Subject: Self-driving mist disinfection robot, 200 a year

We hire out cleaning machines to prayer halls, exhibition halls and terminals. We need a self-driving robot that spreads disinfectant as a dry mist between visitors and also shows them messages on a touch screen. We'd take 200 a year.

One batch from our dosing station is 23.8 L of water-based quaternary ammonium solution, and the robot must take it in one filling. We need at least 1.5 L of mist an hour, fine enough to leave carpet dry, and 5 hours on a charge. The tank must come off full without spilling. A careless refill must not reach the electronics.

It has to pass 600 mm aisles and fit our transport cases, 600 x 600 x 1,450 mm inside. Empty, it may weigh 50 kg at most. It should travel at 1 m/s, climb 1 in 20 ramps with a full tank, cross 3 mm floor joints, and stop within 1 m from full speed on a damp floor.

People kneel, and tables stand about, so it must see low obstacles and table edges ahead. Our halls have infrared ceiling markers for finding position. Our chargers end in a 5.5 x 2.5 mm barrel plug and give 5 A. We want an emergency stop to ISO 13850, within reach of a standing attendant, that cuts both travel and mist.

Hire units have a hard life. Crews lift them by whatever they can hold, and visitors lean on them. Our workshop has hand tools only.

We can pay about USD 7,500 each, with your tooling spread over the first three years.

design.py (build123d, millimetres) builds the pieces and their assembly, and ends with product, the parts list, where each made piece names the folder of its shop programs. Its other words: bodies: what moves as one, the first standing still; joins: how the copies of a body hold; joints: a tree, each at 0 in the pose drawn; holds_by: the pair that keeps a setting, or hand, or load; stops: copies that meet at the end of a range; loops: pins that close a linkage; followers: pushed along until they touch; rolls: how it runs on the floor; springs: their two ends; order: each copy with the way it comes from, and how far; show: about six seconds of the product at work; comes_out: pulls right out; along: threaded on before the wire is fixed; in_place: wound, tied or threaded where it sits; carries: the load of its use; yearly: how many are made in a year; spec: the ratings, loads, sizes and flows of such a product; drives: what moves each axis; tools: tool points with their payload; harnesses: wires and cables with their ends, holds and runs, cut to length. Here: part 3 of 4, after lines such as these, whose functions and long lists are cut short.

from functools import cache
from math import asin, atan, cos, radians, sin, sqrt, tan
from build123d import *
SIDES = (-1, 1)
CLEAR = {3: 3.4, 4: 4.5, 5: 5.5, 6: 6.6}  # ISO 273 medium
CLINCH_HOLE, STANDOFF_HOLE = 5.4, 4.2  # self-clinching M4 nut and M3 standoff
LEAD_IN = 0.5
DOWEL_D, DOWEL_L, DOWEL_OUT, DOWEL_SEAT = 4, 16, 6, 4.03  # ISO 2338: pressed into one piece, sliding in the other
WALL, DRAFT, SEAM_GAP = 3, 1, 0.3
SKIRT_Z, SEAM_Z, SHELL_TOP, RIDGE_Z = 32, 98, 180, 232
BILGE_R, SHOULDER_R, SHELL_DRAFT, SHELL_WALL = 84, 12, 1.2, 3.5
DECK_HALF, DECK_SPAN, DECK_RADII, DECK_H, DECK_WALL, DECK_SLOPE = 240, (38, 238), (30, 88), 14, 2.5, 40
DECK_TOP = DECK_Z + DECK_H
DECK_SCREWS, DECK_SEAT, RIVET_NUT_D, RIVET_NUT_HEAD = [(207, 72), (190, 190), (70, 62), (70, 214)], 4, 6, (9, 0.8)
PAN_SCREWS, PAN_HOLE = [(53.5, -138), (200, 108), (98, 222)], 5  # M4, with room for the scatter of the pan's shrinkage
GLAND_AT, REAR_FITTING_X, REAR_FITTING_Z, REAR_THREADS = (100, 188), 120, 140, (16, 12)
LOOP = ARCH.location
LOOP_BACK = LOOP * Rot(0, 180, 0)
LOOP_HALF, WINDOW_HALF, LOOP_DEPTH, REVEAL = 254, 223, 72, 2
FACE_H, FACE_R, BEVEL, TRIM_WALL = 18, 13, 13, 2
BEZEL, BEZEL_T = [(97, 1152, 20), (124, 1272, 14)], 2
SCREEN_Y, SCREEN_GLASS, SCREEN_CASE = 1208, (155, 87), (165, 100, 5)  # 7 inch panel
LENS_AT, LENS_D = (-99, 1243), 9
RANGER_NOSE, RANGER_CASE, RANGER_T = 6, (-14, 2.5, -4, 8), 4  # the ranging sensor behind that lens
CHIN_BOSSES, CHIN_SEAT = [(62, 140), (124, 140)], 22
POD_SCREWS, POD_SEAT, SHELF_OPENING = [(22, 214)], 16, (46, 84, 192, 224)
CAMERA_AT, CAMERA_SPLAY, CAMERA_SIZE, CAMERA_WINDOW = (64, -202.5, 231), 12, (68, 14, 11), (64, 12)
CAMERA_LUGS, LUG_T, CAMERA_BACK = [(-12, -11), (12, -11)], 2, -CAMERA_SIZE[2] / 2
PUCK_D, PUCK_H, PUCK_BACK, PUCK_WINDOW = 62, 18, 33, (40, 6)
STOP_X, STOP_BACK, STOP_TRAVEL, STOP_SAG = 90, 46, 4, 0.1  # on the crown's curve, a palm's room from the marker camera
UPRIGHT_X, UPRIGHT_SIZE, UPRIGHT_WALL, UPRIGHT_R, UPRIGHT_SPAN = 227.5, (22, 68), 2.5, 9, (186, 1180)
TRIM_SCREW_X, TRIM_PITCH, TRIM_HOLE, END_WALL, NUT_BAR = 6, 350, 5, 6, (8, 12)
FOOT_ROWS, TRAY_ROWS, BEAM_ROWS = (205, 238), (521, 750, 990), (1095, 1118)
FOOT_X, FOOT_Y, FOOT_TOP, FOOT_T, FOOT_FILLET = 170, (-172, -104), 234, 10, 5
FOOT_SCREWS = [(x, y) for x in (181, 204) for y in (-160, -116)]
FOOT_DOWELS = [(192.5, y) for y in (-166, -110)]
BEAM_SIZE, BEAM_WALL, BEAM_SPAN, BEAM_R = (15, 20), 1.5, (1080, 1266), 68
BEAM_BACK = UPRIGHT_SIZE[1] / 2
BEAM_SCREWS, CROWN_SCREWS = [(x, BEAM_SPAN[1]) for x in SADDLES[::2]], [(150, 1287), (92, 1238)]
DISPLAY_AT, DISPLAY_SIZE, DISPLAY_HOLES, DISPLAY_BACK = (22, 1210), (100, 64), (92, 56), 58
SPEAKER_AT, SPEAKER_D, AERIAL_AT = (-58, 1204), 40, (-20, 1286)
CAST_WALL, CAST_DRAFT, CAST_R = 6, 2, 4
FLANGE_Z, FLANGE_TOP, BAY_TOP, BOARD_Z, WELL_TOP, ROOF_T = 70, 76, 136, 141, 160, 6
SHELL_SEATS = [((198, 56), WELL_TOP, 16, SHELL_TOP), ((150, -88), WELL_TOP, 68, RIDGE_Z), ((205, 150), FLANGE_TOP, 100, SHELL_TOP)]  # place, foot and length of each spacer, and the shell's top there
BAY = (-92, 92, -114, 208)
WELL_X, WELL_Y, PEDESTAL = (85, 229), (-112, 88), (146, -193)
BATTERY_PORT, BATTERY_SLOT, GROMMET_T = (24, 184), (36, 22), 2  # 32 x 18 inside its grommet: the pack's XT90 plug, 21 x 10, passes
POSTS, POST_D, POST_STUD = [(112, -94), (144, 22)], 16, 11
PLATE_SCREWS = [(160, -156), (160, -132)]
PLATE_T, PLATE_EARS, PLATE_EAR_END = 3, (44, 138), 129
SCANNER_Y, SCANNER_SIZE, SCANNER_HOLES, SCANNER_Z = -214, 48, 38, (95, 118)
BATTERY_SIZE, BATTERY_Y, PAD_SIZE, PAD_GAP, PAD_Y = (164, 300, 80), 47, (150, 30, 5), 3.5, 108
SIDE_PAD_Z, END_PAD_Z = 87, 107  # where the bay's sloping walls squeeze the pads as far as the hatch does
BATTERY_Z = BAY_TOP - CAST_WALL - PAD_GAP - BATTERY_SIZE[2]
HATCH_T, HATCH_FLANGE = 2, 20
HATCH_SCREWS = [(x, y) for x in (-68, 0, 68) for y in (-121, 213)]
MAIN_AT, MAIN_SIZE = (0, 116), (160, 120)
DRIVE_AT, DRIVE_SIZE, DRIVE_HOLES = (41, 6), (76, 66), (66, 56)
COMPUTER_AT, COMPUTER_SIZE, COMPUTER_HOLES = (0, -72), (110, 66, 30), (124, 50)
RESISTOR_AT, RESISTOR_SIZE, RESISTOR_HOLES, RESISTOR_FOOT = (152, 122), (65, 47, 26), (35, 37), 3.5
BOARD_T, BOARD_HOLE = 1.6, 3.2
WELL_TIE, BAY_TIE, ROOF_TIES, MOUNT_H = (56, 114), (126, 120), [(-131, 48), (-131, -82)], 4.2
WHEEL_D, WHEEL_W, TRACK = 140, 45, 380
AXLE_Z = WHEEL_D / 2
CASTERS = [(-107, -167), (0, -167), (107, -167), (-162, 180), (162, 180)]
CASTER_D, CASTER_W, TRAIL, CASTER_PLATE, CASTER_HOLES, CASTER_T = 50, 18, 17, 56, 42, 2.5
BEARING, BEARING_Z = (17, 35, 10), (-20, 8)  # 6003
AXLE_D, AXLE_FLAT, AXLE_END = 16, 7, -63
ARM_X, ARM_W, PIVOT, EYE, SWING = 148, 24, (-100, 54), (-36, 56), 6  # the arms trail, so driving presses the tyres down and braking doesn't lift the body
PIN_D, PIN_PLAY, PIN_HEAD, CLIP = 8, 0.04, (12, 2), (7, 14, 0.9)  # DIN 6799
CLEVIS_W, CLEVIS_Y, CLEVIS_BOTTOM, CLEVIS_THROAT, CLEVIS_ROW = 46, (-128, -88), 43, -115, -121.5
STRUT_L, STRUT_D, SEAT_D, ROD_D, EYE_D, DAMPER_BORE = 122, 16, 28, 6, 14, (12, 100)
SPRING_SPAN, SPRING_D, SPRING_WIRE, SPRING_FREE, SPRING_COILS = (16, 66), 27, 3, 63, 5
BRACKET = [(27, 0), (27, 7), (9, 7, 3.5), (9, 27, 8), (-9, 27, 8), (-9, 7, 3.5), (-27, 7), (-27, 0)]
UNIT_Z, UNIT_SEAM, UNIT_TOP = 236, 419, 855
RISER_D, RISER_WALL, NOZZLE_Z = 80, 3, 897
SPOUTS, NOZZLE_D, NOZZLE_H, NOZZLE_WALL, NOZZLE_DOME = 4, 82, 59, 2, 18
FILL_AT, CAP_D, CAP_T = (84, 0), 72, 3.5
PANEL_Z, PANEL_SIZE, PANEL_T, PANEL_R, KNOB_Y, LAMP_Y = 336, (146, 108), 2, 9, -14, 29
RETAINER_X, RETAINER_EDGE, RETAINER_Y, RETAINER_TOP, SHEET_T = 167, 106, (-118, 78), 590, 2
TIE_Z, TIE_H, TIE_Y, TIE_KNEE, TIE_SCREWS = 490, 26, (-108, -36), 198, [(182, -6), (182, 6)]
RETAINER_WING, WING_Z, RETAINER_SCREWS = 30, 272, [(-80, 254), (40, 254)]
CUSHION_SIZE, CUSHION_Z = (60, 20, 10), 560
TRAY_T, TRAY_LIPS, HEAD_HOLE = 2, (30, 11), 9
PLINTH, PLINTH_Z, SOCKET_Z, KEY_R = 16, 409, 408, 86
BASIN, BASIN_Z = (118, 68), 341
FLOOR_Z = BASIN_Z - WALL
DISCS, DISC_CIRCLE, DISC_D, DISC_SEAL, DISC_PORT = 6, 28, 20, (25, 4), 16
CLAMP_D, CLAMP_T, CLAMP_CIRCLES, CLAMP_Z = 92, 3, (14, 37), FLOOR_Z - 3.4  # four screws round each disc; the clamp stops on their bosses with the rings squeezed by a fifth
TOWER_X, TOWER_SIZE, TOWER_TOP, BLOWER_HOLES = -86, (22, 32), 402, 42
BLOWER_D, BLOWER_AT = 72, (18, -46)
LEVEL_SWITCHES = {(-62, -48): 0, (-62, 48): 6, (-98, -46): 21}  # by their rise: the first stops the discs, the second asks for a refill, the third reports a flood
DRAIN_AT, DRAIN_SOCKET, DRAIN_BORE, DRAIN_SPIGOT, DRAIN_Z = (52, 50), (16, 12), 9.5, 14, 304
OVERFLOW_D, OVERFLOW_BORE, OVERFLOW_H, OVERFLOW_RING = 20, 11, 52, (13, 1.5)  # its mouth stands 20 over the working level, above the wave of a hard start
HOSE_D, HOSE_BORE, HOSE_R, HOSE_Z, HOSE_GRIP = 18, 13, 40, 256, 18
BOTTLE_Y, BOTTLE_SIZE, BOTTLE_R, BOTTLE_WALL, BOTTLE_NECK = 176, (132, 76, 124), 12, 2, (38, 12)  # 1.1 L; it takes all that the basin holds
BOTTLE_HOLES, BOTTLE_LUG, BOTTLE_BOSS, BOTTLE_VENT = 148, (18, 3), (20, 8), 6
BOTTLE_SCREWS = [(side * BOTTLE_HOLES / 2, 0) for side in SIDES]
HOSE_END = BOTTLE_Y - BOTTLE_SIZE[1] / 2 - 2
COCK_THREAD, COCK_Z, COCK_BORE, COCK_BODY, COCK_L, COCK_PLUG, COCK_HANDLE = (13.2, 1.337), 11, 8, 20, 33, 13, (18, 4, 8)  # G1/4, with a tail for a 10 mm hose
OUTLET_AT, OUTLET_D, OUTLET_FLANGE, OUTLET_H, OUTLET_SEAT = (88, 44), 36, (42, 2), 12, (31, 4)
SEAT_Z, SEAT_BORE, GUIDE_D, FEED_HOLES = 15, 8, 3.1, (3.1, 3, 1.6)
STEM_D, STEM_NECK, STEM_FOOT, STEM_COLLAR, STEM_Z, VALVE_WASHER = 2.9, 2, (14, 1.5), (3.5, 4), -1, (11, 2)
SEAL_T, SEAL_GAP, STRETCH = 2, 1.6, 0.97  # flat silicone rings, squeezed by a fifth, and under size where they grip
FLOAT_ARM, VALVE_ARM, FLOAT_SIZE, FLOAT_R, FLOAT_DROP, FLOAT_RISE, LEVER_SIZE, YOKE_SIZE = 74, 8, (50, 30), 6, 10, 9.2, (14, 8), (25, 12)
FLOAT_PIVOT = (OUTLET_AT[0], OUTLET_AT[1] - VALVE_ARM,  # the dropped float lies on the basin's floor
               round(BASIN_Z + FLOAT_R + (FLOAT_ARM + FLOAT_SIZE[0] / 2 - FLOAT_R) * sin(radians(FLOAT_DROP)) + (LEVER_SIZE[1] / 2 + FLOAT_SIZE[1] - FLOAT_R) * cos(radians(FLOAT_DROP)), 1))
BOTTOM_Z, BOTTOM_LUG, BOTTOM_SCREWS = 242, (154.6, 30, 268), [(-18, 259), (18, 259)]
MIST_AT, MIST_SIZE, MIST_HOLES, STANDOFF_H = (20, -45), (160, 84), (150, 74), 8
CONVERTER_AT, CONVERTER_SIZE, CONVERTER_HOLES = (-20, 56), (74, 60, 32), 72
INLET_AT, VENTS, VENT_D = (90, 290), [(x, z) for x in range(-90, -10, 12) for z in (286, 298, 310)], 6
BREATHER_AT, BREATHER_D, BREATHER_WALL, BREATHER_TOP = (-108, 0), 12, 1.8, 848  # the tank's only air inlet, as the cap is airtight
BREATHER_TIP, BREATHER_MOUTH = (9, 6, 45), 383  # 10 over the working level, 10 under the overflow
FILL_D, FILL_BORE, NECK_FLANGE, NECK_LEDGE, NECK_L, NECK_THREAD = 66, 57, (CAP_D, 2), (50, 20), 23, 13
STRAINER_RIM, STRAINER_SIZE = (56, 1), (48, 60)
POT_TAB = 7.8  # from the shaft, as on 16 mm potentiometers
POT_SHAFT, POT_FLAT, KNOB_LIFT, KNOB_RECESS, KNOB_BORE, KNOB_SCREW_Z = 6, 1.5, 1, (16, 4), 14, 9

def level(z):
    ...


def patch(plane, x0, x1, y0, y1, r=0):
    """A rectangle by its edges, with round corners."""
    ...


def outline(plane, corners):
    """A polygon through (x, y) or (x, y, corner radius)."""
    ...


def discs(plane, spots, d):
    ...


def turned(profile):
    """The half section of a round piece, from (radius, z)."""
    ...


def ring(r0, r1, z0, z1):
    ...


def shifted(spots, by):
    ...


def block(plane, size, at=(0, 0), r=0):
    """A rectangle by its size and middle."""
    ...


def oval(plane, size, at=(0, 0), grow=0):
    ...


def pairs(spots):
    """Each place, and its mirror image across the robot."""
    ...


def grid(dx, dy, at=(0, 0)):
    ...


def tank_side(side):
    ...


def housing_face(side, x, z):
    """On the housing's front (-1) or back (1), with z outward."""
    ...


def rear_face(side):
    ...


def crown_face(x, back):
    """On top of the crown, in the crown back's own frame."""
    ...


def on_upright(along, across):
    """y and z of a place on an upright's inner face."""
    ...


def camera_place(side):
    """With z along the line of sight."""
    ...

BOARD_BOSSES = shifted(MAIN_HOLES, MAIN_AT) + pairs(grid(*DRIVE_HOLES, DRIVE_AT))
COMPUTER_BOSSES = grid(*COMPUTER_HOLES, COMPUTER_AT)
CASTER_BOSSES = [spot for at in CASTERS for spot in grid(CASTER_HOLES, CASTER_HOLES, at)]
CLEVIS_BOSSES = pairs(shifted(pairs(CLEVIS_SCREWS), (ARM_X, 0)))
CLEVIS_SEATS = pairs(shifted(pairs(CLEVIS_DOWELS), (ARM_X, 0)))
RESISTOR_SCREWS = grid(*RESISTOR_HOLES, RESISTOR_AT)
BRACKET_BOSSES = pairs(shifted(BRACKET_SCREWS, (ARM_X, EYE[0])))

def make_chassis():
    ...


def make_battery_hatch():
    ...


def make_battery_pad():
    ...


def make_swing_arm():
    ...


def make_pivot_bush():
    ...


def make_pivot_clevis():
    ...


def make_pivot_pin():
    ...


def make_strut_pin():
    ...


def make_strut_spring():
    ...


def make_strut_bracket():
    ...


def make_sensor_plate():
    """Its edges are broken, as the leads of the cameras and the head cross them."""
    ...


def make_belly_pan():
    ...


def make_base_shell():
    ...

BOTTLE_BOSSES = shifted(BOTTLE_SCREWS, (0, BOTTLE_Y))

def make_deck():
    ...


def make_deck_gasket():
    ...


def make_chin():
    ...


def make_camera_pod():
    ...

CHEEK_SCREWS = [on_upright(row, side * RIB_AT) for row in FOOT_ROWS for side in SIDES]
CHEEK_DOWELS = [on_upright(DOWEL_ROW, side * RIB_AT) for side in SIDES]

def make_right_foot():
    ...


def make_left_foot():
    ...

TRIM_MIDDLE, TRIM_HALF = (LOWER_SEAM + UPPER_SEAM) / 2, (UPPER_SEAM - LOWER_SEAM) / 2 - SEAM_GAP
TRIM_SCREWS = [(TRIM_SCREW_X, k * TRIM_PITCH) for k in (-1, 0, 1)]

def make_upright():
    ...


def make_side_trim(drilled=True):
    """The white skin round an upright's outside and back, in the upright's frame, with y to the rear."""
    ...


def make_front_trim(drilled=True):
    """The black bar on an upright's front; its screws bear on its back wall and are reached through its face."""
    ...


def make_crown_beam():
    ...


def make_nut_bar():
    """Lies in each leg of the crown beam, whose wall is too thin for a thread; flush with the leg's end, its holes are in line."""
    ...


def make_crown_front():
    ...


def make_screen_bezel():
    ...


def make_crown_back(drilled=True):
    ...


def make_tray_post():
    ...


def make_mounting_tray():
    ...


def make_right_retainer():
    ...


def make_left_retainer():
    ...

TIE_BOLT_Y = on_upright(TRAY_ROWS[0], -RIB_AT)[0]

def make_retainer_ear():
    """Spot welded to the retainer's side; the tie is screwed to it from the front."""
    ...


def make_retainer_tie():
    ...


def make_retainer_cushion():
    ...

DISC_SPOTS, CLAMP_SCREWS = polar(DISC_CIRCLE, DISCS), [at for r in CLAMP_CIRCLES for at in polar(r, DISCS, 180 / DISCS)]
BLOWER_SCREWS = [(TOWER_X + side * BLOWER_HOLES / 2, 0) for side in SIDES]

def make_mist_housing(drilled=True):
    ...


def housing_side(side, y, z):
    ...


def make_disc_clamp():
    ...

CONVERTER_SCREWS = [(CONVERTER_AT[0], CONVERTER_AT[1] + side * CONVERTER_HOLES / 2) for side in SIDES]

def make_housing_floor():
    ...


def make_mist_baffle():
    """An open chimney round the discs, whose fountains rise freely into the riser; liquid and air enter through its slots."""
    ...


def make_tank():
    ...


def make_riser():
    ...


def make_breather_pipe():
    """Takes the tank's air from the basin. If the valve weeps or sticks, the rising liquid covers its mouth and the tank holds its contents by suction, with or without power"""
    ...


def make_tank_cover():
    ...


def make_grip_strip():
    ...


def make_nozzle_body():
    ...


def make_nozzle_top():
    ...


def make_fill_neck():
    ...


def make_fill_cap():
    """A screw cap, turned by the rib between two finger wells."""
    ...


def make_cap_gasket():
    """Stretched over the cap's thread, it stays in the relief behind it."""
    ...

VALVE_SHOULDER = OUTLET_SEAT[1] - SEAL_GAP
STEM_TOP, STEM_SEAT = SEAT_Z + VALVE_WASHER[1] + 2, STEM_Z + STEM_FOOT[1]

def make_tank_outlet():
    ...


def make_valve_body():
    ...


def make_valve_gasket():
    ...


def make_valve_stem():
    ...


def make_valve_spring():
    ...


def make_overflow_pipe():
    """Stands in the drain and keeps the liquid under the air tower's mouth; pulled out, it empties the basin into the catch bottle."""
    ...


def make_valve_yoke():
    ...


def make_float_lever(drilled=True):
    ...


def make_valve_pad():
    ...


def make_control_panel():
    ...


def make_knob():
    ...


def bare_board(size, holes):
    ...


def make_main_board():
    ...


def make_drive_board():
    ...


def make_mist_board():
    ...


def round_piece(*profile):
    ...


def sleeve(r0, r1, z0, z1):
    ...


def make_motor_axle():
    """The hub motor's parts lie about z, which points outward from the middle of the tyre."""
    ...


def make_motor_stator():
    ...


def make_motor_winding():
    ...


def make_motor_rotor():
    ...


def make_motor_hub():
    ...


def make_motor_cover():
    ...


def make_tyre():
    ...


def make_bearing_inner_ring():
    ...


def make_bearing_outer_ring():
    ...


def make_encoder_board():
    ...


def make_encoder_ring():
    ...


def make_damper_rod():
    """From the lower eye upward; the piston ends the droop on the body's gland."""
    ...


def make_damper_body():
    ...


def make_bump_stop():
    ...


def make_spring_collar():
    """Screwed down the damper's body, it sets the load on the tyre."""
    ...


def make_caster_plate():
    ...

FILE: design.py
def make_caster_fork():
    top, axle, gap = FLANGE_Z - 7, (TRAIL, CASTER_D / 2), CASTER_W / 2 + 1
    with BuildPart() as p:
        extrude(outline(Plane.YZ, [(-14, top), (16, top), (TRAIL + 8, axle[1] - 7, 6), (TRAIL - 4, axle[1] - 7, 6)]), gap + 2, both=True)
        extrude(block(level(top - 4), (2 * gap, 2 * CASTER_D)), -top, mode=Mode.SUBTRACT)
        extrude(discs(level(top), [(0, 0)], 38), -4)
        extrude(discs(level(top), [(0, 0)], 8.1), -4, mode=Mode.SUBTRACT)
        extrude(discs(Plane.YZ, [axle], 6), gap + 4, both=True)
    return p.part


def make_caster_wheel():
    half, r = CASTER_W / 2, CASTER_D / 2
    side = [(3.05, half + 0.9), (7, half + 0.9), (8, half - 3), (r - 7, half - 3), (r - 6, half), (r, half, 4)]
    return round_piece(*side, *[(c[0], -c[1], *c[2:]) for c in reversed(side)])


def make_battery():
    with BuildPart() as p:
        extrude(block(Plane.XY, BATTERY_SIZE, r=10), BATTERY_SIZE[2])
        chamfer(p.edges().group_by(Axis.Z)[-1] + p.edges().group_by(Axis.Z)[0], 3)
    return p.part


def make_grommet():
    t = GROMMET_T
    with BuildPart() as p:
        extrude(oval(Plane.XY, BATTERY_SLOT, grow=t), t)
        fillet(p.edges().group_by(Axis.Z)[-1], 1)
        extrude(oval(Plane.XY, BATTERY_SLOT), -CAST_WALL)
        loft([oval(level(-CAST_WALL), BATTERY_SLOT, grow=1), oval(level(-CAST_WALL - t), BATTERY_SLOT)], ruled=True)
        extrude(oval(level(t), BATTERY_SLOT, grow=-t), -CAST_WALL - 2 * t, mode=Mode.SUBTRACT)
    return p.part


def make_brake_resistor():
    length, _, height = RESISTOR_SIZE
    with BuildPart() as p:
        extrude(block(Plane.XY, RESISTOR_SIZE), RESISTOR_FOOT)
        extrude(block(Plane.XY, (length, height)), height)
        with Locations((0, 0, height)), GridLocations(0, 4.5, 1, 5):
            Box(length, 2, 6, mode=Mode.SUBTRACT)
        extrude(discs(Plane.XY, grid(*RESISTOR_HOLES), CLEAR[4]), RESISTOR_FOOT, mode=Mode.SUBTRACT)
    return p.part


def make_laser_scanner():
    with BuildPart() as p:
        extrude(block(level(WELL_TOP), (SCANNER_SIZE, SCANNER_SIZE), r=6), SCANNER_Z[1] - WELL_TOP)
        extrude(discs(level(SCANNER_Z[1]), [(0, 0)], SCANNER_SIZE - 2), SCANNER_Z[0] - SCANNER_Z[1], taper=5)
        extrude(discs(level(WELL_TOP), grid(SCANNER_HOLES, SCANNER_HOLES), 3), -8, mode=Mode.SUBTRACT)
    return p.part


def make_depth_camera():
    face = CAMERA_SIZE[2] / 2 + 5
    with BuildPart() as p:
        Box(*CAMERA_SIZE)
        extrude(block(Plane.XY, (CAMERA_WINDOW[0] - 1, CAMERA_WINDOW[1] - 1), r=4.5), face)
        extrude(discs(level(face), [(-25, 0), (-6, 0), (25, 0)], 7), -1, mode=Mode.SUBTRACT)
        for x, y in CAMERA_LUGS:
            extrude(patch(level(CAMERA_BACK), x - 4, x + 4, 0, y - 4, 2), LUG_T)
        extrude(discs(level(CAMERA_BACK), CAMERA_LUGS, CLEAR[3]), LUG_T, mode=Mode.SUBTRACT)
    return p.part


USB_PORTS, USB_Z = (-40, -14, 14, 40), 14


def make_navigation_computer():
    width, depth, height = COMPUTER_SIZE
    with BuildPart() as p:
        extrude(block(Plane.XY, COMPUTER_SIZE, r=3), height)
        extrude(block(Plane.XY, (COMPUTER_HOLES[0] + 10, depth), r=3), 2)
        extrude(discs(Plane.XY, grid(*COMPUTER_HOLES), CLEAR[3]), 2, mode=Mode.SUBTRACT)
        with Locations((0, 0, height)), GridLocations(7, 0, 14, 1):
            Box(4.5, depth, 10, mode=Mode.SUBTRACT)
        with Locations(*[(x, -depth / 2, USB_Z) for x in USB_PORTS]):
            Box(12.5, 24, 5, mode=Mode.SUBTRACT)  # USB-A
        with Locations((0, depth / 2, USB_Z)):
            Box(12.5, 11, 5.9, mode=Mode.SUBTRACT)  # JST XH 4
    return p.part


def make_screen():
    with BuildPart() as p:
        extrude(block(Plane.XY, SCREEN_CASE, r=1), -SCREEN_CASE[2])
        extrude(block(Plane.XY, SCREEN_GLASS, r=1), BEZEL_T)
    return p.part


def make_sensor_lens():
    return round_piece((0, 0), (LENS_D / 2, 0), (LENS_D / 2, BEZEL_T + 0.5, 1), (0, BEZEL_T + 0.5))


def make_range_sensor():
    """Watches the way ahead at the height of the head; its nose stands in the wall, against the lens."""
    with BuildPart() as p:
        extrude(patch(Plane.XY, *RANGER_CASE, 1), -RANGER_T)
        extrude(discs(Plane.XY, [(0, 0)], RANGER_NOSE), WALL - SEAM_GAP)
    return p.part


PORT_H = 5
DISPLAY_PORTS = {  # plug, place, plug's section
    "power": ("JST XH 2", (-30, 22), (7.3, 5.7)), "speaker": ("JST PH 2", (-40, -8), (5.8, 4.5)), "camera": ("JST GH 4", (-8, 22), (6.2, 4.2)),
    "link": ("JST GH 5", (34, 12), (7.5, 4.2)), "screen": ("FFC 40", (0, -22), (20.5, 0.4)), "aerial": ("U.FL", (14, 25), (1.2, 1.2)),
    "range": ("JST SH 4", (-40, 8), (5, 2.8))}


def make_display_board():
    with BuildPart() as p:
        add(bare_board(DISPLAY_SIZE, grid(*DISPLAY_HOLES)))
        extrude(block(level(BOARD_T), (30, 24)), 4)
        for _, at, (width, depth) in DISPLAY_PORTS.values():
            extrude(block(level(BOARD_T), (width + 1.6, depth + 1.6), at), PORT_H)
            extrude(block(level(BOARD_T), (width + 0.2, depth + 0.2), at), PORT_H, mode=Mode.SUBTRACT)
    return p.part


def make_speaker():
    return round_piece((0, 3), (SPEAKER_D / 2 - 3, 0), (SPEAKER_D / 2, 0), (SPEAKER_D / 2, 3), (11, 9), (11, 16), (0, 16))


def make_aerial():
    with BuildPart() as p:
        extrude(block(Plane.XY, (40, 10), r=1), 1)
    return p.part


@cache
def puck_body():
    return round_piece((0, PUCK_H - 2), (9, PUCK_H - 2), (10, PUCK_H), (18, PUCK_H), (18, PUCK_H - 1), (24, PUCK_H - 1), (24, PUCK_H), (PUCK_D / 2 - 1, PUCK_H, 3), (PUCK_D / 2, 0), (8, 0), (8, -9), (0, -9))


@cache
def puck_recess():
    with BuildPart() as p:
        extrude(block(Plane.XZ, PUCK_WINDOW, (0, PUCK_H / 2), 2), PUCK_D)
        extrude(discs(Plane.XY, [(0, 0)], PUCK_D - 5), PUCK_H, mode=Mode.SUBTRACT)
    return p.part


def make_marker_camera():
    with BuildPart() as p:
        add(puck_body())
        add(puck_recess(), mode=Mode.SUBTRACT)
    return p.part


def make_marker_window():
    with BuildPart() as p:
        add(puck_body())
        add(puck_recess(), mode=Mode.INTERSECT)
    return p.part


def make_stop_switch():
    return round_piece((0, -8), (4.05, -8), (4.05, 3), (11, 3), (11, 0), (8, 0), (8, -9), (7, -9), (7, -18), (0, -18))


def make_stop_button():
    rim = 3 + STOP_TRAVEL
    return round_piece((0, STOP_TRAVEL - 8), (4, STOP_TRAVEL - 8), (4, rim), (15, rim), (15, rim + 7, 5), (0, rim + 7))


def make_power_button():
    return round_piece((0, 1.5), (6, 1.5), (6, 1), (7, 1), (7, 2), (9, 2, 1), (9, 0), (8, 0), (8, -12), (7, -12), (7, -24), (0, -24))


def make_charge_socket():
    return round_piece((0, 0), (1.25, 0), (1.25, -8), (3, -8), (3, 2), (7.5, 2, 1), (7.5, 0), (6, 0), (6, -14), (0, -14))  # barrel plug 5.5 x 2.5


def make_mist_inlet():
    return round_piece((0, 10), (6, 10), (6, 3), (8.5, 3), (8.5, 0), (6, 0), (6, -10), (0, -10))


def make_cable_gland():
    with BuildPart() as p:
        revolve(turned([(3.25, 20), (6, 20), (8, 17), (8, 7), (6, 7), (6, -8), (3.25, -8)]))
        with BuildSketch():
            RegularPolygon(7.5, 6, major_radius=False)
            Circle(6, mode=Mode.SUBTRACT)
        extrude(amount=3.5)
    return p.part


def make_atomiser_disc():
    with BuildPart() as p:
        Cylinder(DISC_D / 2, 1.2)
    return p.part


def make_atomiser_seal():
    r, half = DISC_SEAL[0] / 2, DISC_SEAL[1] / 2 + 0.1
    return round_piece((DISC_PORT / 2, half), (r, half), (r, -half), (DISC_PORT / 2, -half), (DISC_PORT / 2, -0.6), (DISC_D / 2, -0.6), (DISC_D / 2, 0.6), (DISC_PORT / 2, 0.6))


def make_blower():
    with BuildPart() as p:
        extrude(discs(Plane.YZ, [BLOWER_AT], BLOWER_D), TOWER_SIZE[0] / 2 + 2, both=True)
        extrude(block(Plane.XY, (TOWER_SIZE[0] + 4, TOWER_SIZE[1] + 4)), BLOWER_AT[1])
        extrude(block(Plane.XY, (BLOWER_HOLES + 10, TOWER_SIZE[1] + 6), r=5), -2.5)
        extrude(discs(Plane.XY, pairs([(BLOWER_HOLES / 2, 0)]), 4), -2.5, mode=Mode.SUBTRACT)
        extrude(block(Plane.XY, TOWER_SIZE, r=3), BLOWER_AT[1] + 2, mode=Mode.SUBTRACT)
        extrude(discs(Plane.YZ, [BLOWER_AT], 44), -TOWER_SIZE[0], mode=Mode.SUBTRACT)
    return p.part


def make_level_switch():
    return round_piece((0, 31), (6, 31), (6, 29), (3.5, 29), (3.5, 21), (9, 21, 2), (9, 5, 2), (3.5, 5), (3.5, 4), (8, 4), (8, 0), (4, 0), (4, -14), (0, -14))


def make_float():
    r, h = FLOAT_SIZE[0] / 2, FLOAT_SIZE[1]
    return round_piece((0, -10), (2, -10), (2, 0), (r, 0, FLOAT_R), (r, -h, FLOAT_R), (0, -h))


def make_strainer():
    (rim, t), (d, depth) = STRAINER_RIM, STRAINER_SIZE
    top = NECK_LEDGE[1] - NECK_THREAD
    return round_piece((0, top), (6, top, 1), (6, top - 3, 1), (2.5, top - 5), (2.5, t - depth), (d / 2 - 4 - t, t - depth), (d / 2 - t, t), (rim / 2, t), (rim / 2, 0), (d / 2, 0), (d / 2 - 4, -depth), (0, -depth))


def make_breather_tip():
    """Soft, so that it folds aside when the tank is set down"""
    d, bore, length = BREATHER_TIP
    with BuildPart() as p:
        revolve(ring(bore / 2, d / 2, 0, length))
    return p.part


def make_drain_hose():
    """From the basin's spigot through the housing's back to the catch bottle."""
    top = DRAIN_Z + HOSE_GRIP
    with BuildPart() as p:
        with BuildLine(Plane.YZ) as path:
            FilletPolyline((DRAIN_AT[1], top), (DRAIN_AT[1], HOSE_Z), (HOSE_END, HOSE_Z), radius=HOSE_R)
        with BuildSketch(level(top)):
            with Locations((0, DRAIN_AT[1])):
                Circle(HOSE_D / 2)
                Circle(HOSE_BORE / 2, mode=Mode.SUBTRACT)
        sweep(path=path.line)
    return p.part


def make_hose_clamp():
    r = HOSE_D / 2 - 0.2
    with BuildPart() as p:
        revolve(ring(r, r + 0.8, 0, 8))
        extrude(patch(Plane.XY, -4, 4, -r - 4, -r), 8)
    return p.part


COCK_SEAT = Plane((0, BOTTLE_SIZE[1] / 2 + BOTTLE_BOSS[1], COCK_Z), x_dir=(-1, 0, 0), z_dir=(0, 1, 0))


def make_catch_bottle():
    """Stands on the deck behind the mist unit and keeps what the basin spills; it is emptied through its cock when the tank is filled"""
    (width, depth, height), (neck, rise), w = BOTTLE_SIZE, BOTTLE_NECK, BOTTLE_WALL
    spigot = Plane((DRAIN_AT[0], HOSE_END - HOSE_GRIP - BOTTLE_Y, HOSE_Z - DECK_TOP), z_dir=(0, 1, 0))
    with BuildPart() as p:
        extrude(block(Plane.XY, BOTTLE_SIZE, r=BOTTLE_R), height)
        fillet(p.edges().group_by(Axis.Z)[-1], 3 * w)
        extrude(block(Plane.XY, (BOTTLE_HOLES + 12, BOTTLE_LUG[0]), r=6), BOTTLE_LUG[1])
        extrude(discs(level(height), [(0, 0)], neck), rise)
        extrude(discs(spigot, [(0, 0)], DRAIN_SPIGOT), 2 * HOSE_GRIP)
        extrude(discs(COCK_SEAT, [(0, 0)], BOTTLE_BOSS[0]), -BOTTLE_BOSS[1])
        with BuildPart(mode=Mode.SUBTRACT) as room:
            extrude(block(level(w), (width - 2 * w, depth - 2 * w), r=BOTTLE_R - w), height - 2 * w)
            fillet(room.edges().group_by(Axis.Z)[-1], 2 * w)
        extrude(discs(level(height - w), [(0, 0)], neck - 3 * w), rise + w, mode=Mode.SUBTRACT)
        extrude(discs(spigot, [(0, 0)], OVERFLOW_BORE), 2 * HOSE_GRIP, mode=Mode.SUBTRACT)
        extrude(discs(COCK_SEAT, [(0, 0)], COCK_THREAD[0]), -BOTTLE_BOSS[1] - w, mode=Mode.SUBTRACT)
        extrude(discs(Plane.XY, BOTTLE_SCREWS, 4), BOTTLE_LUG[1], mode=Mode.SUBTRACT)
    return p.part


def make_bottle_cap():
    r, skirt, w = BOTTLE_NECK[0] / 2, BOTTLE_NECK[1] - 1, BOTTLE_WALL
    return round_piece((BOTTLE_VENT / 2, w), (r + w, w, 1), (r + w, -skirt), (r, -skirt), (r, 0), (BOTTLE_VENT / 2, 0))


COCK_TOP = Plane((0, COCK_BODY / 2, COCK_BODY / 2), x_dir=(0, 0, 1), z_dir=(0, 1, 0))


def make_drain_cock():
    """Along z from its shoulder; two lugs end the handle's quarter turn."""
    half, blade = COCK_BODY / 2, COCK_HANDLE[1] / 2
    with BuildPart() as p:
        revolve(turned([(0, -BOTTLE_BOSS[1]), (COCK_THREAD[0] / 2, -BOTTLE_BOSS[1]), (COCK_THREAD[0] / 2, 0), (5, 0), (5, COCK_L - 4), (5.6, COCK_L - 4), (4.8, COCK_L), (0, COCK_L)]))
        extrude(block(Plane.XY, (COCK_BODY, COCK_BODY), r=1), COCK_BODY)
        extrude(patch(COCK_TOP, half - 3, half - 1, blade, blade + 3), 2)
        extrude(patch(COCK_TOP, -blade, -blade - 3, 3 - half, 1 - half), 2)
        extrude(discs(Plane.XY, [(0, 0)], COCK_BORE), COCK_L, both=True, mode=Mode.SUBTRACT)
        extrude(discs(COCK_TOP, [(0, 0)], COCK_PLUG + 0.05), 3 - COCK_BODY, mode=Mode.SUBTRACT)
    return p.part


def make_cock_plug():
    """Shut: its bore and its handle lie across the cock."""
    length, width, height = COCK_HANDLE
    with BuildPart() as p:
        extrude(discs(COCK_TOP.offset(height), [(0, 0)], COCK_PLUG), 3 - COCK_BODY - height)
        extrude(patch(COCK_TOP.offset(height), -width / 2, width / 2, 0, -length, 1.5), LEAD_IN - height)
        extrude(discs(Plane.YZ, [(0, COCK_BODY / 2)], COCK_BORE), COCK_PLUG, both=True, mode=Mode.SUBTRACT)
    return p.part

def make_converter():
    width, depth, height = CONVERTER_SIZE
    with BuildPart() as p:
        extrude(block(Plane.XY, CONVERTER_SIZE, r=3), height)
        extrude(block(Plane.XY, (24, CONVERTER_HOLES + 10), r=3), 3)
        extrude(discs(Plane.XY, [(0, side * CONVERTER_HOLES / 2) for side in SIDES], CLEAR[4]), 3, mode=Mode.SUBTRACT)
        with Locations((0, 0, height)), GridLocations(7, 0, 9, 1):
            Box(4.5, depth, 20, mode=Mode.SUBTRACT)
    return p.part


def make_potentiometer():
    with BuildPart() as p:
        revolve(turned([(0, -8), (2.55, -8), (2.55, 5), (3.5, 5), (3.5, -WALL), (8.5, -WALL), (8.5, -12), (0, -12)]))
        extrude(block(level(-WALL), (1, 2.4), (-POT_TAB, 0)), 2.5)
    return p.part


def make_potentiometer_shaft():
    with BuildPart() as p:
        revolve(turned([(0, -8), (2.5, -8), (2.5, 5.05), (POT_SHAFT / 2, 5.05), (POT_SHAFT / 2, 16), (0, 16)]))
        extrude(patch(level(8), -POT_SHAFT, POT_SHAFT, -POT_SHAFT, -POT_FLAT), 8, mode=Mode.SUBTRACT)
    return p.part


def make_lamp():
    return round_piece((0, 4), (2.5, 4, 2), (2.5, 1.5), (5, 1.5), (5, 0), (4, 0), (4, -14), (0, -14))


def make_spacer(length):
    with BuildPart() as p:
        add(make_nut(4, (7, length)))
        extrude(discs(level(-6), [(0, 0)], 4), length - 4)
    return p.part


def make_rivet_nut():
    r, (head, high) = RIVET_NUT_D / 2, RIVET_NUT_HEAD
    return round_piece((0, -13.5), (2, -13.5), (2, -5), (2.3, -5), (2.3, high), (head / 2, high), (head / 2, 0), (r, 0), (r, -SHELL_WALL), (r + 1.2, -SHELL_WALL), (r + 1.2, -5), (r, -5), (r, -15), (0, -15))


def make_tie_mount():
    with BuildPart() as p:
        extrude(block(Plane.XY, (13, 13), r=1.5), 1.2)
        extrude(block(Plane.XY, (5, 9)), MOUNT_H)
        extrude(block(level(1.2), (5, 5)), 1.8, mode=Mode.SUBTRACT)
    return p.part


# ---------------------------------------------------------------- standard parts


@cache
def make_screw(kind, d, length):
    head, high = {"cap": (1.5 * d + 1, d), "button": (min(1.9 * d, 10.5), 0.55 * d), "pan": (1.87 * d, 0.8 * d), "set": (d, 0)}[kind]
    with BuildPart() as p:
        extrude(discs(Plane.XY, [(0, 0)], d), -length)
        chamfer(p.edges().group_by(Axis.Z)[0], 0.12 * d)
        if high:
            extrude(discs(Plane.XY, [(0, 0)], head), high)
            fillet(p.edges().group_by(Axis.Z)[-1], (0.1 if kind == "cap" else 0.7) * high)
        with BuildSketch(level(high)):
            if kind == "pan":
                Rectangle(0.75 * d, 0.2 * d)
                Rectangle(0.2 * d, 0.75 * d)
            else:
                RegularPolygon((0.4 if kind == "cap" else 0.28) * d, 6, major_radius=False)
        extrude(amount=-0.4 * d, mode=Mode.SUBTRACT)
    return p.part


NUTS = {7: (10, 2), 8: (11, 2.5), 12: (15, 3), 16: (19, 3)}  # panel nuts: across flats, height


@cache
def make_nut(d, size=None):
    flats, high = size or NUTS[d]
    with BuildPart() as p:
        with BuildSketch():
            RegularPolygon(flats / 2, 6, major_radius=False)
            Circle(d / 2, mode=Mode.SUBTRACT)
        extrude(amount=high)
    return p.part


def make_lock_nut():
    with BuildPart() as p:
        add(make_nut(3, (5.5, 2.4)))
        revolve(ring(1.5, 2.5, 2.4, 4))
    return p.part


def make_clinch_nut():
    return round_piece((2, -0.9), (CLINCH_HOLE / 2, -0.9), (CLINCH_HOLE / 2, 0), (3.95, 0), (3.95, 2), (2, 2))


def make_standoff():
    return sleeve(1.5, STANDOFF_HOLE / 2, 0, STANDOFF_H)


def make_clip():
    with BuildPart() as p:
        revolve(ring(CLIP[0] / 2, CLIP[1] / 2, 0, CLIP[2]))
        extrude(patch(Plane.XY, 0, CLIP[1], -2.9, 2.9), CLIP[2], mode=Mode.SUBTRACT)
    return p.part


def make_dowel():
    with BuildPart() as p:
        extrude(discs(Plane.XY, [(0, 0)], DOWEL_D), DOWEL_L)
        chamfer(p.edges().filter_by(GeomType.CIRCLE), 0.4)
    return p.part


def make_o_ring(bore, cord):
    with BuildPart() as p:
        Torus((bore + cord) / 2, cord / 2)
    return p.part


# ---------------------------------------------------------------- places


def facing(x, y, z, way):
    """At a place, with the piece's z along the way."""
    return Plane((x, y, z), z_dir=way).location


def standing(spots, z):
    return [Pos(x, y, z) for x, y in spots]


def hanging(spots, z):
    return [Location((x, y, z), (180, 0, 0)) for x, y in spots]


def sideways(x, spots, out=1):
    """Left and right at (y, z), pointing outward, or inward for -1."""
    return [facing(side * x, y, z, (side * out, 0, 0)) for side in SIDES for y, z in spots]


def on_ties(y, way):
    return [facing(x, y, TIE_Z + z, (0, way, 0)) for x, z in pairs(TIE_SCREWS)]


def spacers(at, foot, length, _):
    return at_each(standing(pairs([at]), foot), make_spacer(length))


def behind(place, depth):
    return place * Location((0, 0, -depth), (180, 0, 0))


def at_each(places, piece):
    return [place * piece for place in places]


HUBS = [Plane((side * TRACK / 2, 0, AXLE_Z), x_dir=(0, 0, -1), z_dir=(side, 0, 0)).location for side in SIDES]
BEARINGS = [hub * Pos(0, 0, z) for hub in HUBS for z in BEARING_Z]
ARMS = standing(pairs([(ARM_X, 0)]), 0)
STRUTS = pairs([(ARM_X, EYE[0])])
UPPER_EYE = (EYE[0], EYE[1] + STRUT_L)
PADS = [*[Pos(0, BATTERY_Y + side * PAD_Y, BATTERY_Z + z) for z in (-PAD_GAP, BATTERY_SIZE[2]) for side in SIDES],
        *[Plane((side * BATTERY_SIZE[0] / 2, BATTERY_Y, SIDE_PAD_Z), (0, 1, 0), (side, 0, 0)).location for side in SIDES],
        *[Plane((0, BATTERY_Y + side * BATTERY_SIZE[1] / 2, END_PAD_Z), (1, 0, 0), (0, side, 0)).location for side in SIDES]]
UPRIGHTS = [LOOP * Plane((side * UPRIGHT_X, 0, -BEAM_BACK), x_dir=(side, 0, 0), z_dir=(0, 1, 0)).location for side in SIDES]
TRIMS = [LOOP * Plane((side * UPRIGHT_X, TRIM_MIDDLE, -BEAM_BACK), x_dir=(side, 0, 0), z_dir=(0, side, 0)).location for side in SIDES]
PUCK, STOP = LOOP_BACK * crown_face(0, PUCK_BACK).location, LOOP_BACK * crown_face(STOP_X, STOP_BACK).location
POWER, CHARGE = (rear_face(side).location for side in SIDES)
PANEL, INLET = housing_face(-1, 0, PANEL_Z).location, housing_face(1, *INLET_AT).location
POT, LAMP = PANEL * Pos(0, KNOB_Y, 0), PANEL * Pos(0, LAMP_Y, 0)
KNOB_PLACE = POT * Pos(0, 0, PANEL_T + KNOB_LIFT)
CROWN_FLOOR, BEZEL_Z = WALL - LOOP_DEPTH, FACE_H - BEZEL_T
MIST_Z, CAP_Z = BOTTOM_Z + STANDOFF_H, UNIT_TOP + NECK_FLANGE[1] + SEAL_GAP
NOZZLE = Location((0, 0, NOZZLE_Z), (0, 0, 180 / SPOUTS))
FLOAT = Location(FLOAT_PIVOT, (FLOAT_DROP, 0, 0))  # dry, so the valve is open
LEVEL_SCREW = FLOAT * Pos(0, VALVE_ARM, PLINTH_Z + STEM_Z - FLOAT_PIVOT[2] - 2.2)  # set so that the valve shuts with the lever level
STEM_LIFT = round((LEVEL_SCREW * make_screw("button", 4, 20)).bounding_box().max.Z - PLINTH_Z - STEM_Z, 2)
BOTTLE = Pos(0, BOTTLE_Y, DECK_TOP)
COCK = BOTTLE * COCK_SEAT.location
SWITCHES = [Pos(*at, BASIN_Z + rise) for at, rise in LEVEL_SWITCHES.items()]
TIES = [Location((0, 0, TIE_Z), (0, turn, 0)) for turn in (180, 0)]
WELL_WALL = WELL_X[0] + CAST_WALL + (WELL_TIE[1] - FLANGE_Z) * tan(radians(CAST_DRAFT))
TIE_MOUNTS = {**{f"{hand} well": Plane((side * WELL_WALL, *WELL_TIE), (0, side, 0), (side, 0, -tan(radians(CAST_DRAFT)))).location for hand, side in zip(("left", "right"), SIDES)},
              **{f"roof {name}": Location((*at, WELL_TOP), (0, 0, 180)) for name, at in zip(("rear", "front"), ROOF_TIES)},
              "bay": Plane((BAY[1] - (BAY_TIE[1] - FLANGE_Z) * tan(radians(CAST_DRAFT)), *BAY_TIE), (0, 1, 0), (1, 0, tan(radians(CAST_DRAFT)))).location}

if __name__ == "__main__":
    assembly = Compound(children=[
        Location() * make_chassis(),  # Chassis-1
        *at_each(standing(CASTERS, 0), make_caster_plate()),  # Caster plate
        *at_each(standing(CASTERS, 0), make_caster_fork()),  # Caster fork
        *at_each([facing(x, y + TRAIL, CASTER_D / 2, (1, 0, 0)) for x, y in CASTERS], make_caster_wheel()),  # Caster wheel
        *at_each(hanging(CASTER_BOSSES, FLANGE_Z - CASTER_T), make_screw("button", 5, 12)),  # Caster screw
        *at_each(HUBS, make_motor_axle()),  # Motor axle
        *at_each(HUBS, make_motor_stator()),  # Motor stator
        *at_each(HUBS, make_motor_winding()),  # Motor winding
        *at_each(HUBS, make_encoder_board()),  # Encoder board
        *at_each(BEARINGS, make_bearing_inner_ring()),  # Bearing inner ring
        *at_each(BEARINGS, make_bearing_outer_ring()),  # Bearing outer ring
        *at_each(HUBS, make_motor_rotor()),  # Motor rotor
        *at_each(HUBS, make_motor_hub()),  # Motor hub
        *at_each(HUBS, make_motor_cover()),  # Motor cover
        *at_each(HUBS, make_encoder_ring()),  # Encoder ring
        *at_each(HUBS, make_tyre()),  # Tyre
        *at_each(ARMS, make_swing_arm()),  # Swing arm
        *at_each(sideways(ARM_X - ARM_W / 2, [(0, AXLE_Z)], -1), make_nut(AXLE_D, (24, 8))),  # Axle nut
        *at_each(hanging(pairs([(ARM_X, 0)]), AXLE_Z - AXLE_FLAT - 16), make_screw("set", 8, 16)),  # Axle set screw
        *at_each([facing(side * ARM_X + out * ARM_W / 2, *PIVOT, (out, 0, 0)) for side in SIDES for out in SIDES], make_pivot_bush()),  # Pivot bush
        *at_each(ARMS, make_pivot_clevis()),  # Pivot clevis
        *at_each(sideways(ARM_X + CLEVIS_W / 2, [PIVOT], -1), make_pivot_pin()),  # Pivot pin
        *at_each(sideways(ARM_X - CLEVIS_W / 2 - 0.25, [PIVOT], -1), make_clip()),  # Pivot clip
        *at_each(hanging(CLEVIS_BOSSES, CLEVIS_BOTTOM), make_screw("cap", 5, 35)),  # Clevis screw
        *at_each(standing(CLEVIS_SEATS, FLANGE_Z + DOWEL_OUT - DOWEL_L), make_dowel()),  # Clevis dowel
        *at_each(standing(STRUTS, EYE[1]), make_damper_rod()),  # Damper rod
        *at_each(standing(STRUTS, EYE[1]), make_damper_body()),  # Damper body
        *at_each(standing(STRUTS, EYE[1] + SPRING_SPAN[0]), make_strut_spring()),  # Strut spring
        *at_each(standing(STRUTS, EYE[1] + SPRING_SPAN[0]), make_bump_stop()),  # Bump stop
        *at_each(standing(STRUTS, EYE[1] + SPRING_SPAN[1]), make_spring_collar()),  # Spring collar
        *at_each(standing(STRUTS, WELL_TOP), make_strut_bracket()),  # Strut bracket
        *at_each(standing(BRACKET_BOSSES, WELL_TOP + BRACKET[1][1]), make_screw("cap", 5, 16)),  # Bracket screw
        *at_each(sideways(ARM_X - ARM_W / 2, [EYE, UPPER_EYE]), make_strut_pin()),  # Strut pin
        *at_each(sideways(ARM_X + ARM_W / 2 + 0.25, [EYE, UPPER_EYE]), make_clip()),  # Strut clip
        Pos(0, BATTERY_Y, BATTERY_Z) * make_battery(),  # Battery-1
        *at_each(PADS, make_battery_pad()),  # Battery pad
        Location() * make_battery_hatch(),  # Battery hatch-1
        *at_each(hanging(HATCH_SCREWS, FLANGE_Z - HATCH_T), make_screw("button", 4, 8)),  # Hatch screw
        Pos(*BATTERY_PORT, BAY_TOP) * make_grommet(),  # Grommet-1
        Pos(*RESISTOR_AT, FLANGE_TOP) * make_brake_resistor(),  # Brake resistor-1
        *at_each(standing(RESISTOR_SCREWS, FLANGE_TOP + RESISTOR_FOOT), make_screw("button", 4, 10)),  # Resistor screw
        Pos(*MAIN_AT, BOARD_Z) * make_main_board(),  # Main board-1
        *at_each([Location((*at, BOARD_Z), (0, 0, turn)) for at, turn in zip(pairs([DRIVE_AT]), (180, 0))], make_drive_board()),  # Drive board
        *at_each(standing(BOARD_BOSSES, BOARD_Z + BOARD_T), make_screw("pan", 3, 8)),  # Board screw
        Pos(*COMPUTER_AT, BOARD_Z) * make_navigation_computer(),  # Navigation computer-1
        *at_each(standing(COMPUTER_BOSSES, BOARD_Z + 2), make_screw("pan", 3, 8)),  # Computer screw
        Location() * make_left_foot(),  # Left foot-1
        Location() * make_right_foot(),  # Right foot-1
        *at_each(standing(pairs(FOOT_SCREWS), WELL_TOP + FOOT_T), make_screw("cap", 6, 20)),  # Foot screw
        *at_each(standing(pairs(FOOT_DOWELS), WELL_TOP - DOWEL_OUT), make_dowel()),  # Foot dowel
        *at_each(sideways(UPRIGHT_X + DOWEL_OUT - DOWEL_L, CHEEK_DOWELS), make_dowel()),  # Upright dowel
        *at_each(UPRIGHTS, make_upright()),  # Upright
        *at_each(sideways(UPRIGHT_X - FOOT_T, CHEEK_SCREWS, -1), make_screw("cap", 5, 16)),  # Upright screw
        *at_each(TRIMS, make_side_trim()),  # Side trim
        *at_each([LOOP * place for place in hanging(pairs(shifted(TRIM_SCREWS, (UPRIGHT_X, TRIM_MIDDLE))), -LOOP_DEPTH)], make_screw("button", 4, 10)),  # Trim screw
        *at_each(TRIMS, make_front_trim()),  # Front trim
        *at_each([LOOP * place for place in standing(pairs(shifted(TRIM_SCREWS, (UPRIGHT_X, TRIM_MIDDLE))), TRIM_WALL)], make_screw("button", 4, 8)),  # Front trim screw
        Location() * make_sensor_plate(),  # Sensor plate-1
        *at_each(standing(pairs(PLATE_SCREWS), WELL_TOP + PLATE_T), make_screw("button", 4, 10)),  # Plate screw
        Pos(0, SCANNER_Y, 0) * make_laser_scanner(),  # Laser scanner-1
        *at_each(standing(grid(SCANNER_HOLES, SCANNER_HOLES, (0, SCANNER_Y)), WELL_TOP + PLATE_T), make_screw("pan", 3, 8)),  # Scanner screw
        LOOP * make_chin(),  # Chin-1
        *at_each([LOOP * place for place in hanging(pairs(CHIN_BOSSES), CHIN_SEAT - PLATE_T)], make_screw("pan", 4.2, 13)),  # Chin screw
        Location() * make_camera_pod(),  # Camera pod-1
        *at_each([LOOP * place for place in hanging(pairs(POD_SCREWS), POD_SEAT)], make_screw("pan", 2.9, 19)),  # Pod screw
        *at_each([camera_place(side) for side in SIDES], make_depth_camera()),  # Depth camera
        *at_each([camera_place(side) * place for side in SIDES for place in hanging(CAMERA_LUGS, CAMERA_BACK)], make_screw("pan", 2.9, 9.5)),  # Camera screw
        Location() * make_belly_pan(),  # Belly pan-1
        *at_each(hanging(pairs(PAN_SCREWS), FLANGE_Z - WALL), make_screw("button", 4, 10)),  # Pan screw
        Location() * make_base_shell(),  # Base shell-1
        *spacers(*SHELL_SEATS[0]),  # Shell spacer
        *spacers(*SHELL_SEATS[1]),  # Ridge spacer
        *spacers(*SHELL_SEATS[2]),  # Rear spacer
        *at_each([place for at, _, _, top in SHELL_SEATS for place in standing(pairs([at]), top)], make_screw("button", 4, 12)),  # Shell screw
        POWER * make_power_button(),  # Power button-1
        CHARGE * make_charge_socket(),  # Charge socket-1
        Pos(0, 0, SHELL_TOP) * make_deck_gasket(),  # Deck gasket-1
        Location() * make_deck(),  # Deck-1
        *at_each(standing(pairs(DECK_SCREWS), SHELL_TOP + DECK_SEAT), make_screw("button", 4, 16)),  # Deck screw
        *at_each(standing(pairs(DECK_SCREWS), SHELL_TOP), make_rivet_nut()),  # Rivet nut
        Pos(*GLAND_AT, DECK_TOP) * make_cable_gland(),  # Cable gland-1
        LOOP * Pos(0, 0, -BEAM_BACK) * make_crown_beam(),  # Crown beam-1
        *at_each(sideways(UPRIGHT_X, [on_upright(row, 0) for row in BEAM_ROWS], -1), make_screw("button", 5, 12)),  # Spigot screw
        *at_each([LOOP * place for place in standing(pairs([(UPRIGHT_X + UPRIGHT_WALL + BEAM_WALL + NUT_BAR[0] / 2, sum(BEAM_ROWS) / 2)]), -BEAM_BACK)], make_nut_bar()),  # Nut bar
        LOOP_BACK * make_crown_back(),  # Crown back-1
        *at_each([LOOP * place for place in standing(pairs(BEAM_SCREWS), BEAM_SIZE[1] / 2 - BEAM_BACK)], make_screw("pan", 3.5, 32)),  # Beam screw
        PUCK * make_marker_camera(),  # Marker camera-1
        PUCK * make_marker_window(),  # Marker window-1
        STOP * make_stop_switch(),  # Stop switch-1
        STOP * make_stop_button(),  # Stop button-1
        LOOP * Pos(*DISPLAY_AT, -DISPLAY_BACK) * make_display_board(),  # Display board-1
        *at_each([LOOP * place for place in standing(grid(*DISPLAY_HOLES, DISPLAY_AT), BOARD_T - DISPLAY_BACK)], make_screw("pan", 2.9, 9.5)),  # Display screw
        LOOP * Pos(*SPEAKER_AT, CROWN_FLOOR) * make_speaker(),  # Speaker-1
        LOOP * Pos(*AERIAL_AT, CROWN_FLOOR) * make_aerial(),  # Aerial-1
        LOOP * make_crown_front(),  # Crown front-1
        LOOP * Pos(0, 0, BEZEL_Z) * make_screen_bezel(),  # Screen bezel-1
        LOOP * Pos(0, SCREEN_Y, BEZEL_Z) * make_screen(),  # Screen-1
        LOOP * Pos(*LENS_AT, BEZEL_Z) * make_sensor_lens(),  # Sensor lens-1
        LOOP * Pos(*LENS_AT, BEZEL_Z - WALL) * make_range_sensor(),  # Range sensor-1
        *at_each([LOOP_BACK * place for place in standing(pairs(CROWN_SCREWS), WALL)], make_screw("pan", 3.5, 13)),  # Crown screw
        *at_each(standing(pairs(POSTS), WELL_TOP), make_tray_post()),  # Tray post
        Location() * make_mounting_tray(),  # Mounting tray-1
        *at_each(standing(pairs(POSTS), UNIT_Z), make_screw("button", 6, 20)),  # Tray screw
        Location() * make_left_retainer(),  # Left retainer-1
        Location() * make_right_retainer(),  # Right retainer-1
        *at_each([Plane((side * (RETAINER_X - SHEET_T), 0, CUSHION_Z), (0, 1, 0), (-side, 0, 0)).location for side in SIDES], make_retainer_cushion()),  # Retainer cushion
        *at_each(TIES, make_retainer_ear()),  # Retainer ear
        *at_each(TIES, make_retainer_tie()),  # Retainer tie
        *at_each(sideways(UPRIGHT_X - SHEET_T, [(TIE_BOLT_Y, TIE_Z)], -1), make_screw("button", 5, 10)),  # Tie bolt
        *at_each(sideways(RETAINER_X, RETAINER_SCREWS) + on_ties(TIE_Y[0], -1), make_screw("button", 4, 6)),  # Retainer screw
        *at_each(sideways(RETAINER_X - SHEET_T - TRAY_T, RETAINER_SCREWS, -1) + on_ties(TIE_Y[0] + 2 * SHEET_T, 1) + hanging(CONVERTER_SCREWS, BOTTOM_Z) + sideways(BOTTOM_LUG[0] - SHEET_T, BOTTOM_SCREWS, -1), make_clinch_nut()),  # Clinch nut
        Location() * make_mist_housing(),  # Mist housing-1
        *at_each(standing(DISC_SPOTS, (FLOOR_Z + CLAMP_Z) / 2), make_atomiser_disc()),  # Atomiser disc
        *at_each(standing(DISC_SPOTS, (FLOOR_Z + CLAMP_Z) / 2), make_atomiser_seal()),  # Atomiser seal
        Pos(0, 0, CLAMP_Z - CLAMP_T) * make_disc_clamp(),  # Disc clamp-1
        *at_each(hanging(CLAMP_SCREWS, CLAMP_Z - CLAMP_T), make_screw("pan", 3.5, 13)),  # Basin screw
        *at_each(hanging(BLOWER_SCREWS, CLAMP_Z - 2.5), make_screw("pan", 3.5, 9.5)),  # Blower screw
        Pos(TOWER_X, 0, CLAMP_Z) * make_blower(),  # Blower-1
        *at_each(SWITCHES, make_level_switch()),  # Level switch
        Pos(*DRAIN_AT, BASIN_Z) * make_overflow_pipe(),  # Overflow pipe-1
        Pos(*DRAIN_AT, BASIN_Z - DRAIN_SOCKET[1] / 2) * make_o_ring(*OVERFLOW_RING),  # Overflow O-ring-1
        Pos(DRAIN_AT[0], 0, 0) * make_drain_hose(),  # Drain hose-1
        *at_each([Pos(*DRAIN_AT, DRAIN_Z + HOSE_GRIP / 3), Location((DRAIN_AT[0], HOSE_END - 2 * HOSE_GRIP / 3, HOSE_Z), (-90, 0, 0))], make_hose_clamp()),  # Hose clamp
        BOTTLE * make_catch_bottle(),  # Catch bottle-1
        BOTTLE * Pos(0, 0, BOTTLE_SIZE[2] + BOTTLE_NECK[1]) * make_bottle_cap(),  # Bottle cap-1
        *at_each(standing(BOTTLE_BOSSES, DECK_TOP + BOTTLE_LUG[1]), make_screw("pan", 3.5, 9.5)),  # Bottle screw
        COCK * make_drain_cock(),  # Drain cock-1
        COCK * make_cock_plug(),  # Cock plug-1
        PANEL * make_control_panel(),  # Control panel-1
        POT * make_potentiometer(),  # Potentiometer-1
        POT * make_potentiometer_shaft(),  # Potentiometer shaft-1
        KNOB_PLACE * make_knob(),  # Knob-1
        KNOB_PLACE * facing(0, -POT_FLAT - 16, KNOB_SCREW_Z, (0, -1, 0)) * make_screw("set", 4, 16),  # Knob set screw-1
        LAMP * Pos(0, 0, PANEL_T) * make_lamp(),  # Lamp-1
        INLET * make_mist_inlet(),  # Mist inlet-1
        Location() * make_housing_floor(),  # Housing floor-1
        *at_each([housing_side(side, *at).location for side in SIDES for at in BOTTOM_SCREWS], make_screw("button", 4, 8)),  # Floor screw
        *at_each(standing(grid(*MIST_HOLES, MIST_AT), BOTTOM_Z), make_standoff()),  # Standoff
        Pos(*MIST_AT, MIST_Z) * make_mist_board(),  # Mist board-1
        *at_each(standing(grid(*MIST_HOLES, MIST_AT), MIST_Z + BOARD_T), make_screw("pan", 3, 8)),  # Mist board screw
        Pos(*CONVERTER_AT, BOTTOM_Z + SHEET_T) * make_converter(),  # Converter-1
        *at_each(standing(CONVERTER_SCREWS, BOTTOM_Z + SHEET_T + 3), make_screw("button", 4, 8)),  # Converter screw
        Pos(0, 0, BASIN_Z) * make_mist_baffle(),  # Mist baffle-1
        Location() * make_tank(),  # Tank-1
        Location() * make_riser(),  # Riser-1
        Pos(*BREATHER_AT, 0) * make_breather_pipe(),  # Breather pipe-1
        Pos(*BREATHER_AT, BREATHER_MOUTH) * make_breather_tip(),  # Breather tip-1
        Pos(0, 0, UNIT_TOP) * make_tank_cover(),  # Tank cover-1
        *at_each([tank_side(side).location for side in SIDES], make_grip_strip()),  # Grip strip
        Pos(*OUTLET_AT, PLINTH_Z) * make_tank_outlet(),  # Tank outlet-1
        Pos(*OUTLET_AT, PLINTH_Z) * make_valve_body(),  # Valve body-1
        Pos(*OUTLET_AT, PLINTH_Z + VALVE_SHOULDER - (SEAL_T - SEAL_GAP) / 2) * make_valve_gasket(),  # Valve gasket-1
        Pos(*OUTLET_AT, PLINTH_Z + STEM_LIFT + STEM_SEAT) * make_valve_spring(),  # Valve spring-1
        Pos(*OUTLET_AT, PLINTH_Z + STEM_LIFT) * make_valve_stem(),  # Valve stem-1
        Pos(*OUTLET_AT, PLINTH_Z + STEM_LIFT + SEAT_Z) * make_valve_pad(),  # Valve pad-1
        Pos(*FLOAT_PIVOT) * make_valve_yoke(),  # Valve yoke-1
        Pos(-YOKE_SIZE[0] / 2, 0, 0) * facing(*FLOAT_PIVOT, (-1, 0, 0)) * make_screw("pan", 3, 30),  # Float pin-1
        Pos(YOKE_SIZE[0] / 2, 0, 0) * facing(*FLOAT_PIVOT, (1, 0, 0)) * make_lock_nut(),  # Float nut-1
        FLOAT * make_float_lever(),  # Float lever-1
        FLOAT * Pos(0, -FLOAT_ARM, -LEVER_SIZE[1] / 2) * make_float(),  # Float-1
        FLOAT * Pos(0, -FLOAT_ARM, LEVER_SIZE[1] / 2) * make_screw("button", 4, 16),  # Float screw-1
        LEVEL_SCREW * make_screw("button", 4, 20),  # Level screw-1
        FLOAT * Pos(0, VALVE_ARM, LEVER_SIZE[1] / 2) * make_nut(4, (7, 3.2)),  # Level nut-1
        Pos(*FILL_AT, UNIT_TOP) * make_fill_neck(),  # Fill neck-1
        Pos(*FILL_AT, UNIT_TOP - NECK_LEDGE[1]) * make_strainer(),  # Strainer-1
        Pos(*FILL_AT, CAP_Z) * make_fill_cap(),  # Fill cap-1
        Pos(*FILL_AT, CAP_Z - (SEAL_T + SEAL_GAP) / 2) * make_cap_gasket(),  # Cap gasket-1
        NOZZLE * make_nozzle_body(),  # Nozzle body-1
        NOZZLE * make_nozzle_top(),  # Nozzle top-1
        *at_each([behind(POWER, SHELL_WALL), behind(PUCK, WALL), behind(STOP, WALL + STOP_SAG)], make_nut(16)),  # Panel nut M16
        behind(Pos(*GLAND_AT, DECK_TOP), DECK_WALL) * make_nut(12, (17, 4)),  # Gland nut-1
        *at_each([behind(INLET, WALL), behind(CHARGE, SHELL_WALL)], make_nut(12)),  # Panel nut M12
        *at_each([behind(place, WALL) for place in (*SWITCHES, LAMP)], make_nut(8)),  # Panel nut M8
        POT * Pos(0, 0, PANEL_T) * make_nut(7),  # Panel nut M7-1
        *at_each(TIE_MOUNTS.values(), make_tie_mount()),  # Tie mount
    ])

# ---------------------------------------------------------------- the product's description

WHITE, GRAPHITE, CHARCOAL, BLACK, GRAPHITE_PAINT, POWDER = "#e9e5de plastic", "#3b3b3f plastic", "#2b2b2d plastic", "#141416 plastic", "#3b3b3f paint", "#505052 paint"
HUB_MOTOR = "5.5 inch brushless servo hub motor 24 V 150 W, 5 N m, with 4096-count encoder and solid tyre"
CASTER_UNIT = "swivel plate castor, 50 mm polyurethane wheel, 300 N"
DAMPER_UNIT = "hydraulic shock absorber, 122 mm between rubber-bushed eyes, with buffer and M18 x 1 thread on its 16 mm body"
STOP_UNIT = "emergency stop switch 16 mm, latching, 2 NC, 30 V 3 A"
MARKER_UNIT = "infrared ceiling marker camera, USB, 5 V 2 W"
POT_UNIT = "potentiometer 5 k, 6 mm flatted shaft, M7 bush"
DISC_UNIT = "ultrasonic atomiser disc 20 mm, 1.7 MHz, 15 W, in its silicone ring"
BOTTLE_UNIT = "translucent overflow bottle 1.1 L with two lugs, 14 mm spigot, G1/4 drain boss and vented cap"
COCK_UNIT = "PP drain cock G1/4, quarter turn, with 10 mm hose tail"
ALU, SHEET_ALU, BRIGHT = "aluminium 6061-T6", "aluminium 5052-H32", "free-cutting steel 11SMnPb30"
